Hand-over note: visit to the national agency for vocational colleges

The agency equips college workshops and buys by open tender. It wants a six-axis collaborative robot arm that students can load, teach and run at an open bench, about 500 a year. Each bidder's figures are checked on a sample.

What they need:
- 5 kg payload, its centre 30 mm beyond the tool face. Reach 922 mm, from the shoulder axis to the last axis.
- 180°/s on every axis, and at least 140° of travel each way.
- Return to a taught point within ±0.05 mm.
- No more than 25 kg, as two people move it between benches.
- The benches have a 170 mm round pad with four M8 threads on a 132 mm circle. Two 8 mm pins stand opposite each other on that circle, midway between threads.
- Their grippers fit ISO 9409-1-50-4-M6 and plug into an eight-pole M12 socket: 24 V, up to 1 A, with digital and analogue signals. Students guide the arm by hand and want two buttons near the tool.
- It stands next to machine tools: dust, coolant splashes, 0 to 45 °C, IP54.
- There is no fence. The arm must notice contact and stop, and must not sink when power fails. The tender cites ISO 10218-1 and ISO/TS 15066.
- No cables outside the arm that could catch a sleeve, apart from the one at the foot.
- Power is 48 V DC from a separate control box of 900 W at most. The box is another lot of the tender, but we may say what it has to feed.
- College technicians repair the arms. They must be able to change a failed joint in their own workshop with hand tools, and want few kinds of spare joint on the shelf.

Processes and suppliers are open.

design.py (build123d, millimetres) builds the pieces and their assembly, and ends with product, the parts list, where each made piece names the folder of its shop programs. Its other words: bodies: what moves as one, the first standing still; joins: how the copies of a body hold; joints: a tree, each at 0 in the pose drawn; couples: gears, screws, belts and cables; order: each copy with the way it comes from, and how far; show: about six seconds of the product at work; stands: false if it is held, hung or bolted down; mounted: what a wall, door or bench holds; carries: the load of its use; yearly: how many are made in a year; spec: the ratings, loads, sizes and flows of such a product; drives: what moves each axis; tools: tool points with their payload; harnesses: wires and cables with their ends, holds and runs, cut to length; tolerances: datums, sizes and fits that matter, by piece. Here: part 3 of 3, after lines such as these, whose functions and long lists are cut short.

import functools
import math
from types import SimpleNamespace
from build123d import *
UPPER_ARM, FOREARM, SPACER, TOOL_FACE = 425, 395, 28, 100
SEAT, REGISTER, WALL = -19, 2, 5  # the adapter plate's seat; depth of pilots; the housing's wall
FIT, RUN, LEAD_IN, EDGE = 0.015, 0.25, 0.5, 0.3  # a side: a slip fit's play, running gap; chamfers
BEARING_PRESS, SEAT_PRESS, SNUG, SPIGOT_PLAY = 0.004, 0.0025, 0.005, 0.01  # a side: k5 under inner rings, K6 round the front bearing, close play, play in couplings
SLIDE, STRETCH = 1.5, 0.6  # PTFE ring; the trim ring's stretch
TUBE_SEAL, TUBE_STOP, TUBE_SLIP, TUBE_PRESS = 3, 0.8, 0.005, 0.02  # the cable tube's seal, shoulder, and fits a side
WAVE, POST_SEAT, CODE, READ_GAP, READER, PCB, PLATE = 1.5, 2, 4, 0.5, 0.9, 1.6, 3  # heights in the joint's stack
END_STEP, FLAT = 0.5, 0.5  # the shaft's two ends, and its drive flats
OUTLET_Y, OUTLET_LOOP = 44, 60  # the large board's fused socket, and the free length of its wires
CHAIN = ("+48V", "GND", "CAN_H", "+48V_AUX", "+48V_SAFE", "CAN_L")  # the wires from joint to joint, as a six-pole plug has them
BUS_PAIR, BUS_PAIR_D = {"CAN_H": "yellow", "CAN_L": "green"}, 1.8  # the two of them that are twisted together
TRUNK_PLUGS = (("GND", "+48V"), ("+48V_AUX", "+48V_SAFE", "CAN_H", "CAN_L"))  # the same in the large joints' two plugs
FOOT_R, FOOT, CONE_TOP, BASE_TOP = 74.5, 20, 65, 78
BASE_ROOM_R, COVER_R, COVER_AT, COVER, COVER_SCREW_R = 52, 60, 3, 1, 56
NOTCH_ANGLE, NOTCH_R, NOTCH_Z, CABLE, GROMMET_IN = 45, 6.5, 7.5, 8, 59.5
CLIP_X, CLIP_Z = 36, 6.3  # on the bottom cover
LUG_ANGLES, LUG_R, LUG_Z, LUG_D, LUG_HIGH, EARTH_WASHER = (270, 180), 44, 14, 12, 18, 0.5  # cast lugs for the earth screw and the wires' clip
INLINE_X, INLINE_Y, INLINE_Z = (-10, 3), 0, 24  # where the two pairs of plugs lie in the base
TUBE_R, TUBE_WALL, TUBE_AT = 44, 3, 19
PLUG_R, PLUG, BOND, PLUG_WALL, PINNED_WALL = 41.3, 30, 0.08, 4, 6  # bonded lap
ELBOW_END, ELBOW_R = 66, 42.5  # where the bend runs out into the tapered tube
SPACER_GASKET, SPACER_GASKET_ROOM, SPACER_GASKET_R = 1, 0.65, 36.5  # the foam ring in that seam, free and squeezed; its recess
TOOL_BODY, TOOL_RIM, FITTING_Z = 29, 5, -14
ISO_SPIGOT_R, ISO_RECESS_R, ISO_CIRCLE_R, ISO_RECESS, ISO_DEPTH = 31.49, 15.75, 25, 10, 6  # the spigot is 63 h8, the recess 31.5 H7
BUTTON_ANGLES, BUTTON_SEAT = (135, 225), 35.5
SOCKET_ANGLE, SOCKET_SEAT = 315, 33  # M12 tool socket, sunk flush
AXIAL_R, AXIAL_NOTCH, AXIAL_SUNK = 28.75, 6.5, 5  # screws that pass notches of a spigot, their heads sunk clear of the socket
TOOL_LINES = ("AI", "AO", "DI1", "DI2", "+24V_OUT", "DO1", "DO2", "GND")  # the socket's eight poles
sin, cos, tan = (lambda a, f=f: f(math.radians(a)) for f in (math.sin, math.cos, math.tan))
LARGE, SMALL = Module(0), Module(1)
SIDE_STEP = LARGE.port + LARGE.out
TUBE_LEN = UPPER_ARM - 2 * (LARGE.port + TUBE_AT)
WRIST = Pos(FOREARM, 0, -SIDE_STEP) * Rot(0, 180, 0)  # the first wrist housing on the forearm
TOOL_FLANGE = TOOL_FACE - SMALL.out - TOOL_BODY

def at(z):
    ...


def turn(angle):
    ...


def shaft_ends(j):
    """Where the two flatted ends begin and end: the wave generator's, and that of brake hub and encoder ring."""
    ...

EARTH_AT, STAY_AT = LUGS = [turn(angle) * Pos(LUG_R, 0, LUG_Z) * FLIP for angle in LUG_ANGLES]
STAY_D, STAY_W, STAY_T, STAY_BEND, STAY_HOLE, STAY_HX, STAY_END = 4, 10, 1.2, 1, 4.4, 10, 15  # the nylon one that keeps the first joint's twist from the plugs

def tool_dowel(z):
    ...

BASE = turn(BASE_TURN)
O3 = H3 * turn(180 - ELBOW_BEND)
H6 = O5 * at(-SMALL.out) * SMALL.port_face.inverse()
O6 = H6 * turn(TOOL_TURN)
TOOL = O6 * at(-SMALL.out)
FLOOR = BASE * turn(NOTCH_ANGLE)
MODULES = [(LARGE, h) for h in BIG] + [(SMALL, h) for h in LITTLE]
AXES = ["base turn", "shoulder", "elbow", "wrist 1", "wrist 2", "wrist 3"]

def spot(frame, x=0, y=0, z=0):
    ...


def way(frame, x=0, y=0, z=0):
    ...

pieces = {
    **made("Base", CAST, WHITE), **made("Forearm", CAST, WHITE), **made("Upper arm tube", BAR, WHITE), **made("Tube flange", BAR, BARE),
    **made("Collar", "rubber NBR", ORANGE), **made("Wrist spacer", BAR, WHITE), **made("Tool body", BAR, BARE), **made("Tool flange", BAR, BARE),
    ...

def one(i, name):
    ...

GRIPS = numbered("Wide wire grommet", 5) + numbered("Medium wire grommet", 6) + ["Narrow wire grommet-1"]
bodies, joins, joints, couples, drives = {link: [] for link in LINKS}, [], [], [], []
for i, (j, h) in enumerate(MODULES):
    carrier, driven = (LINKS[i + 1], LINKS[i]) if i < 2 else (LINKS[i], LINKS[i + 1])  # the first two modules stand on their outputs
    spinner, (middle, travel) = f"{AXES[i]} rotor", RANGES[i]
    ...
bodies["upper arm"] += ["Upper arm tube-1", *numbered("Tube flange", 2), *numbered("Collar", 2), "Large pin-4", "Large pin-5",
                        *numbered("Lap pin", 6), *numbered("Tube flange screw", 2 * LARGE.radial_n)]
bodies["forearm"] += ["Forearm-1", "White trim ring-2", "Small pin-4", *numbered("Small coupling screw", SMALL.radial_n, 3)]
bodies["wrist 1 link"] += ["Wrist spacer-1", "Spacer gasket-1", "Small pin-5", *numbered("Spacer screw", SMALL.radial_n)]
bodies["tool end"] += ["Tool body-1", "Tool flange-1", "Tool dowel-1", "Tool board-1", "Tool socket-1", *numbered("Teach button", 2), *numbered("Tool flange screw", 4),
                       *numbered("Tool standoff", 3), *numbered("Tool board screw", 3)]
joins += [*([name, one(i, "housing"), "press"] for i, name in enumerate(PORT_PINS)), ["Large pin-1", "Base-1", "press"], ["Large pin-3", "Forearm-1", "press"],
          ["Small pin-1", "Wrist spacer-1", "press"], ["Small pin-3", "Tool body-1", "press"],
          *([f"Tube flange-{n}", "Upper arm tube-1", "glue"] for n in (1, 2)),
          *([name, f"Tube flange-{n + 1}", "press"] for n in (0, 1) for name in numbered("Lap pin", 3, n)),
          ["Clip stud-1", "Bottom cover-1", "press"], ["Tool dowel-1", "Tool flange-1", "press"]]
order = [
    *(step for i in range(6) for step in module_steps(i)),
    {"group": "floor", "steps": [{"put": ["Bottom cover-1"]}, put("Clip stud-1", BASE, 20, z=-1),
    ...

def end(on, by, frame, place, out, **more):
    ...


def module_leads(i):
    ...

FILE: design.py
def landing(i, side, finished=False):
    """Where the chain meets module i, over its "tube" or its "port": the grommet in the cable plate, and the loops from there to the plugs.
    "outlet" is the way from the tube to the fused socket that feeds the wrist."""
    (j, h), port = MODULES[i], side == "port"
    x, y, refs, lengths = {"port": (j.grip_x, -j.plug_y, ("J5", "J7"), j.port_loops), "tube": (0, j.plug_y, ("J4", "J6"), j.tube_loops),
                           "outlet": (0, OUTLET_Y, ("J8",), (OUTLET_LOOP,))}[side]
    grip, plugs = f"grip {i + 1}", {f"power {i + 1}": -y / 5, f"bus {i + 1}": y / 5} if len(lengths) == 2 else {f"drive {i + 1}": 0}
    threaded, shares = not (port or finished), (0 if port else 0.3, 0.7)  # the housings at one end go on after the tube is threaded
    grommet = GRIPS[2 * i + (not port)]
    late = {"after": grommet} if j is SMALL else {}
    return SimpleNamespace(
        grip=grip, holds={grip: {"by": grommet, "at": spot(h, x, 0, j.plate + PLATE / 2), "along": way(h, z=1), **late}},
        ends={plug: {"board": one(i, "drive board"), "ref": ref, "fitted_in_place": threaded, "keyed": "like sockets lie in parallel", **late} for plug, ref in zip(plugs, refs)},
        runs=[[grip, length, *(spot(h, 0.55 * x * (1 - s) + dx * s, y * s, j.arch) for s in shares), plug] for (plug, dx), length in zip(plugs.items(), lengths)],
        pins={net: f"{plug}.{n + 1}" for plug, nets in zip(plugs, TRUNK_PLUGS if len(plugs) == 2 else [CHAIN]) for n, net in enumerate(nets)})


def through_tube(i):
    j, h = MODULES[i]
    return [spot(h, z=z) for z in (j.tube_to, 0, j.web - 3)]


def out_of_port(i):
    j, h = MODULES[i]
    return [spot(h, x, 0, z) for x, z in ((j.drop_x + 0.5, j.board), (j.rear_r + j.bundle, j.brake_at), (j.port, 4))]


def chain_wires(start, finish, gauge, amps, **renamed):
    """amps: what the bridges beyond draw without end."""
    lines = {"+48V": (gauge, "red", amps), "GND": (gauge, "black", amps + 1.3), "+48V_AUX": ("AWG24", "orange", 1.1), "+48V_SAFE": ("AWG26", "blue", 0.2)}
    return [[renamed.get(colour, net), start[net], finish[net], f"{size} PTFE flex {colour}", load] for net, (size, colour, load) in lines.items() if net in finish]


def bus_pair(start, finish):
    first, last = (pins["CAN_H"].split(".")[0] for pins in (start, finish))
    return {"kind": "2x0.14 twisted pair PTFE flex robot cable, 120 ohm, lay 20, no jacket", "d": BUS_PAIR_D, "from": first, "to": last,
            "cores": [[net, *(pins[net].split(".")[1] for pins in (start, finish)), colour, 0.05] for net, colour in BUS_PAIR.items()]}


def chain(name, after, a, length, points, b, gauge, amps, cover=None, **renamed):
    run = [a.grip, length, *points, b.grip]
    return {"name": name, "after": after, "ends": a.ends | b.ends, "holds": a.holds | b.holds, "runs": [*a.runs, {"via": run, "cover": cover} if cover else run, *b.runs],
            "wires": chain_wires(a.pins, b.pins, gauge, amps, **renamed), "cables": [bus_pair(a.pins, b.pins)]}


def twisted_quad(harness):
    """No bridge is fed beyond the last joint, so there the bus is twisted together with the tool's two supply wires."""
    (pair,) = harness.pop("cables")
    bus = [[net, f"{pair['from']}.{a}", f"{pair['to']}.{b}", f"AWG26 PTFE flex {colour}", amps] for net, a, b, colour, amps in pair["cores"]]
    return {**harness, "wires": harness["wires"] + bus, "runs": [{"via": run, "cover": "twisted"} for run in harness["runs"]]}


def inline_plugs(side, mate, **more):
    """One half of both pairs in the base."""
    return {plug: {"by": series, "at": spot(FLOOR, x, INLINE_Y, INLINE_Z), "out": way(FLOOR, y=side), "row": way(FLOOR, x=1), "mates": f"{mate}.{plug}", **more}
            for plug, series, x in zip(("power", "bus"), ("Mega-Fit 2", "Micro-Fit 2x2"), INLINE_X)}


def tool_leads(name, piece, angle, seat, ref, length, points, nets, pins):
    frame = TOOL * turn(angle) * Pos(seat, 0, FITTING_Z)
    return {"name": name, "after": piece,
            "ends": {"back": end(piece, "lead", frame, (0, 0, 0), (-1, 0, 0), pins={str(n + 1): spot(frame, 0, *p) for n, p in enumerate(pins)}),
                     "board": {"board": "Tool board-1", "ref": ref, "fitted_in_place": len(nets) > 2, "keyed": "by the length of its leads"}},
            "runs": [["back", length, *(spot(TOOL, *p) for p in points), "board"]],
            "wires": [[net, f"back.{n + 1}", f"board.{n + 1}", f"AWG26 PTFE {colour}", 0.01 if len(nets) == 2 else 1 if net in ("+24V_OUT", "GND") else 0.3]
                      for n, (net, colour) in enumerate(zip(nets, ("white", "brown", "green", "yellow", "grey", "pink", "blue", "red")))]}


CABLE_Z, JACKET, STAY = COVER_AT + CLIP_Z, 12, BASE * STAY_AT * Pos(-STAY_HX, 0, STAY_D / 2 + STAY_T)
CORES = dict(zip((*CHAIN, "PE"), (  # section, colour, amps
    (1.5, "red", 10), (1.5, "black", 11.3), (0.14, "yellow", 0.05), (0.25, "orange", 1.1), (0.25, "blue", 0.2), (0.14, "green", 0.05), (1.5, "green-yellow", 0))))
base_plugs = SimpleNamespace(  # their crimped contacts pass the tube, and are then pushed into the housings
    grip="stay", holds={"stay": {"by": "Wire clip-1", "at": spot(STAY), "along": way(STAY, y=1), "after": "Wire clip screw-1"}},
    ends=inline_plugs(1, "Base cable", fitted_in_place=True, after="Earth screw-1"),
    pins={net: f"{plug}.{n + 1}" for plug, nets in zip(("power", "bus"), TRUNK_PLUGS) for n, net in enumerate(nets)},
    runs=[["power", 45, spot(FLOOR, -8, 28, 22), spot(FLOOR, -12, 34, 13), "stay"], ["bus", 60, spot(FLOOR, 2, 28, 20), spot(FLOOR, -8, 36, 12), "stay"]])
tool_plug = SimpleNamespace(  # gripped where they leave the tube, with a loop that lets the tool end be drawn off and unplugged
    grip="tool grip", holds={"tool grip": {"by": "Tool wire grommet-1", "at": spot(O6, z=SMALL.web + 1.5), "along": way(O6, z=1)}},
    ends={"tool": {"board": "Tool board-1", "ref": "J1", "after": "Tool socket-1"}},
    pins={net: f"tool.{n + 1}" for n, net in enumerate(("+48V_AUX", "GND", "CAN_H", "CAN_L"))},
    runs=[["tool grip", 50, *(spot(TOOL, *p) for p in ((8, 0, 3), (12, 9, 1), (4, 10, -1), (0, 3, -3))), "tool"]])
round_elbow = [spot(O3, 15, 0, 20 - SIDE_STEP), spot(O3, ELBOW_END, 0, -SIDE_STEP)]
harnesses = [
    *(harness for i in range(6) for harness in module_leads(i)),
    {"name": "Base cable", "after": "@floor",
     "ends": {"box": {"by": "open", "at": spot(FLOOR, FOOT_R - 1, 0, NOTCH_Z), "out": way(FLOOR, x=-1)},
              "strip": {"by": "strip", "at": spot(FLOOR, CLIP_X - JACKET, 0, CABLE_Z), "along": way(FLOOR, x=-1)},
              "earth": end("Earth screw-1", "ring M4", BASE * EARTH_AT, (0, 0, EARTH_WASHER), (-1, 0, 0), row=way(BASE, z=-1), after="Earth screw-1"),
              **inline_plugs(-1, "Base wires", after="Earth screw-1")},
     "holds": {"clip": {"by": "Cable clip liner-1", "at": spot(FLOOR, CLIP_X, 0, CABLE_Z), "along": way(FLOOR, x=-1), "after": "Clip nut-1"}},
     "runs": [["box", 37.6, "clip"], ["clip", JACKET, "strip"], ["strip", 90, spot(FLOOR, 8, -14, CABLE_Z), spot(FLOOR, 5, -24, 24), spot(FLOOR, -10, -12, 18), "earth"],
              ["strip", 90, spot(FLOOR, 10, -8, CABLE_Z), spot(FLOOR, 8, -32, 14), spot(FLOOR, -6, -32, 22), "power"],
              {"via": ["strip", 80, spot(FLOOR, 14, -6, 14), spot(FLOOR, 18, -24, 24), spot(FLOOR, 6, -24, 26), "bus"], "cover": "twisted"}],
     "cables": [{"kind": "3x1.5 + 2x0.25 + 2x0.14 screened robot cable, twisted pairs", "d": CABLE, "from": "box", "to": "strip",
                 "cores": [[net, str(n), str(n), f"{colour} {size} mm2", amps] for n, (net, (size, colour, amps)) in enumerate(CORES.items(), 1)]}],
     "wires": [[net, f"strip.{n}", base_plugs.pins.get(net, "earth.1"), f"{size} mm2 {colour}", amps] for n, (net, (size, colour, amps)) in enumerate(CORES.items(), 1)]},
    chain("Base wires", GRIPS[1], base_plugs, 225, [spot(FLOOR, -30, 10, 25), spot(FLOOR, -15, 0, 45), spot(FLOOR, z=70), *through_tube(0)[::-1]],
          landing(0, "tube", finished=True), "AWG16", 10),
    chain("Shoulder wires", "@module 2", landing(0, "port"), 195, out_of_port(0) + through_tube(1)[::-1], landing(1, "tube"), "AWG16", 10),

    chain("Upper arm wires", "@module 3", landing(1, "port"), 410, out_of_port(1)[:2] + out_of_port(2)[1::-1], landing(2, "port"), "AWG16", 9.6, "braid"),
    chain("Forearm wires", "@module 4", landing(2, "outlet"), 580, through_tube(2) + round_elbow + out_of_port(3)[::-1], landing(3, "port"), "AWG22", 2.6, red="+48V_OUT>+48V"),
    chain("Wrist 1 wires", "@wrist", landing(3, "tube"), 175, through_tube(3) + out_of_port(4)[::-1], landing(4, "port"), "AWG22", 1.8),
    chain("Wrist 2 wires", "@module 6", landing(4, "tube"), 158, through_tube(4) + out_of_port(5)[::-1], landing(5, "port"), "AWG22", 0.9),
    twisted_quad(chain("Tool wires", "@tool", landing(5, "tube"), 90, through_tube(5)[:2], tool_plug, "AWG22", 0, orange="+48V_AUX>+48V")),
    tool_leads("Socket leads", "Tool socket-1", SOCKET_ANGLE, SOCKET_SEAT - 8, "J2", 34, [(12, -13, -9), (13, -7, -2)], TOOL_LINES,
               [(1.5 * cos(a), 1.5 * sin(a)) for a in range(0, 360, 45)]),
    *(tool_leads(f"Button leads {n}", f"Teach button-{n}", angle, BUTTON_SEAT - 10, f"J{n + 2}", 25, [point], (f"KEY{n}", "GND"), ((-1, 0), (1, 0)))
      for n, angle, point in zip((1, 2), BUTTON_ANGLES, ((-8, 14, -6), (-14, -8, -6))))]


# A coupling carries by friction: its fit is so close that the radial screws (10.9; M4 at 3.2 N m, M3 at 1.4) draw spigot and socket together.
def spigot_fit(j, face):
    return {"at": spot(face, 0, j.spigot_r - SPIGOT_PLAY, 2), "size": "js7"}


def socket_fit(j, face, size="H6"):
    return {"at": spot(face, 0, j.spigot_r, 2), "size": size}


def on_face(r, z):
    return spot(turn(100), r, 0, z)


def round_fits(*faces, **more):
    return [{"at": on_face(r, z), "size": size, **more} for r, z, size in faces]


def level_fits(*faces):
    return [{"at": on_face(r, z), "place": band} for r, z, band in faces]


def module_fits(j):
    """The pilots, seats and journals that centre reducer, motor and encoders, and the levels that set the lip's bend. Bands lie on the sizes as drawn."""
    (front, cam), (hub, _) = shaft_ends(j)
    return {
        "housing": [spigot_fit(j, j.port_face), *round_fits((j.stator_r, j.stack_at, "H6"), (j.step_r, j.rear - 1, "H6"), position=0.02),
                    *level_fits((j.r - 1, j.mouth, 0.03), (j.step_r + 2, j.rear, 0.05))],
        "adapter plate": [*round_fits((j.outer_r - SEAT_PRESS, j.gear_back + j.wide / 2, "JS6"), (j.stator_r + j.pilot, SEAT + 1, "js6"),
                                      (j.hat_r + j.gear_pilot, j.gear_back - 0.6, "js6"), position=0.01),
                          *round_fits((j.lip_r, j.lip_at + 2, "H8")), *level_fits((j.hat_r + 2, j.gear_back, 0.03), (j.outer_r - 1, j.gear_back, 0.03))],
        "rear plate": round_fits((j.outer_r, j.rear_bearing + j.wide / 2, "H6"), (j.step_r + j.pilot, j.rear - 0.7, "js6"), position=0.01),
        "output flange": [socket_fit(j, at(-j.out)), *round_fits((j.spline_r, j.gear_front + 0.7, "H7"), (j.tube_r - TUBE_SLIP - TUBE_PRESS, j.gear_front - 2, "H7")),
                          *level_fits((j.r - 1, j.ring_at, 0.03))],
        "slide ring": level_fits((j.r - 1, SLIDE, 0.04)),
        "cable tube": round_fits((j.tube_r - TUBE_SLIP, 0, "js5")),
        "encoder sleeve": round_fits((j.tube_r + FIT, j.board, "H8")),
        "motor shaft": [*round_fits((j.end_r + BEARING_PRESS, cam - 2, "js5"), *((j.shaft_r + BEARING_PRESS, z + 2, "js5") for z in (j.gear_back, j.rear_bearing)),
                                    (j.shaft_r - FIT, hub + 2, "js6"), (j.rotor_r - FIT, j.stack_at, "h7"), (j.tube_seal_r, front + 2, "H8"),
                                    (j.steady.outer_r - BEARING_PRESS, j.steady_at + 2, "JS5"), (j.end_r - SNUG, j.motor_code + 1, "js5")),
                        *level_fits((j.end_r + END_STEP / 2, j.code_seat, 0.05))]}


def module_datums(j):
    """The face that each piece seats on, and what centres it."""
    return {"housing": [(j.stator_r + 2, SEAT), (j.stator_r, j.stack_at)], "adapter plate": [(j.stator_r + 2, SEAT), (j.stator_r + j.pilot, SEAT + 1)],
            "rear plate": [(j.step_r + 2, j.rear), (j.step_r + j.pilot, j.rear - 0.7)], "slide ring": [(j.r - 1, 0)],
            "output flange": [(j.spline_r / 2, j.gear_front), (j.spline_r, j.gear_front + 0.7)],
            "motor shaft": [(j.shaft_r + 0.6, SEAT + REGISTER), (j.shaft_r + BEARING_PRESS, j.gear_back + 2)]}


fits = {"Base": [spigot_fit(LARGE, at(BASE_TOP))],
        "Tool body": [spigot_fit(SMALL, turn(45)), *round_fits((SMALL.port_r, 2 - TOOL_BODY, "H7")), {"at": spot(tool_dowel(2 - TOOL_BODY)), "size": "H7", "position": 0.02}],
        "Tube flange": [socket_fit(LARGE, at(0), "H7"), *round_fits((PLUG_R - BOND, TUBE_AT + PLUG / 2, "h8"))],
        "Upper arm tube": round_fits(*((PLUG_R, z, "H8") for z in (PLUG / 2, TUBE_LEN - PLUG / 2))),
        "Forearm": [spigot_fit(LARGE, at(-LARGE.out)), socket_fit(SMALL, WRIST * SMALL.port_face)],
        "Wrist spacer": [spigot_fit(SMALL, turn(22.5)), socket_fit(SMALL, at(-SPACER), "H7"), *level_fits((SMALL.pin_r, SPACER_GASKET_ROOM - SPACER, 0.03))],
        "Bare output flange": module_fits(SMALL)["output flange"],
        "Tool flange": [*round_fits((ISO_RECESS_R, 3 - TOOL_FLANGE, "H7"), (ISO_SPIGOT_R, 3 - TOOL_FLANGE, "js7"), (SMALL.port_r - FIT, 0.6, "js7")),
                        {"at": spot(tool_dowel(-2)), "size": "H6", "position": 0.02}],
        **{f"{j.name} {name}": features for j in (LARGE, SMALL) for name, features in module_fits(j).items()}}
fits["Small housing"] += [{"at": spot(SMALL.port_face * turn(22.5), r, 0, z), "place": 0.05} for r, z in ((SMALL.pin_r, 0), (AXIAL_R, SMALL.spigot))]
datums = {"Wrist spacer": [(SMALL.port_r, SMALL.spigot - SPACER)], "Bare output flange": module_datums(SMALL)["output flange"],
          "Tool body": [(SMALL.pin_r, -TOOL_BODY), (SMALL.port_r, 2 - TOOL_BODY)], "Tool flange": [(SMALL.pin_r, 0), (SMALL.port_r - FIT, 0.6)],
          **{f"{j.name} {name}": faces for j in (LARGE, SMALL) for name, faces in module_datums(j).items()}}
tolerances = {name: {"general": "ISO 2768-mK", "features": features} for name, features in fits.items()}
for name, faces in datums.items():
    tolerances[name]["datums"] = [on_face(*face) for face in faces]

product = {
    "name": "Six-axis collaborative robot arm, 5 kg, 922 mm", "yearly": 500,
    "pieces": pieces, "bodies": bodies, "joins": joins, "joints": joints, "couples": couples, "drives": drives, "order": order, "harnesses": harnesses,
    "tools": [{"on": "Tool flange-1", "at": spot(H6, z=-TOOL_FACE), "payload_kg": 5}],
    "tolerances": tolerances,
    "carries": [{"on": ["Tool flange-1"], "newtons": 49}],
    "stands": False, "mounted": ["Base-1"],
    "show": [
        {"move": dict(zip(AXES, pose)), "seconds": seconds} for pose, seconds in (
            ((-40, 20, -45, 11, 0, 0), 1.2), ((-40, 5, -65, -24, 0, 0), 0.7), ((-40, 30, -40, 26, 0, 0), 0.7), ((50, 45, -20, 60, 60, 90), 1),
            ((140, 20, -45, 11, 0, 170), 1), ((140, 5, -65, -24, 0, 170), 0.7), ((0, 0, 0, 0, 0, 0), 1.5))],
    "spec": {"grams": 22000, "volts": 48, "watts": 900, "ip": 54, "celsius": [0, 45], "mates": [["Tool flange-1", "PCD 50"], ["Base-1", "PCD 132"]]},  # watts: the control box's most
}
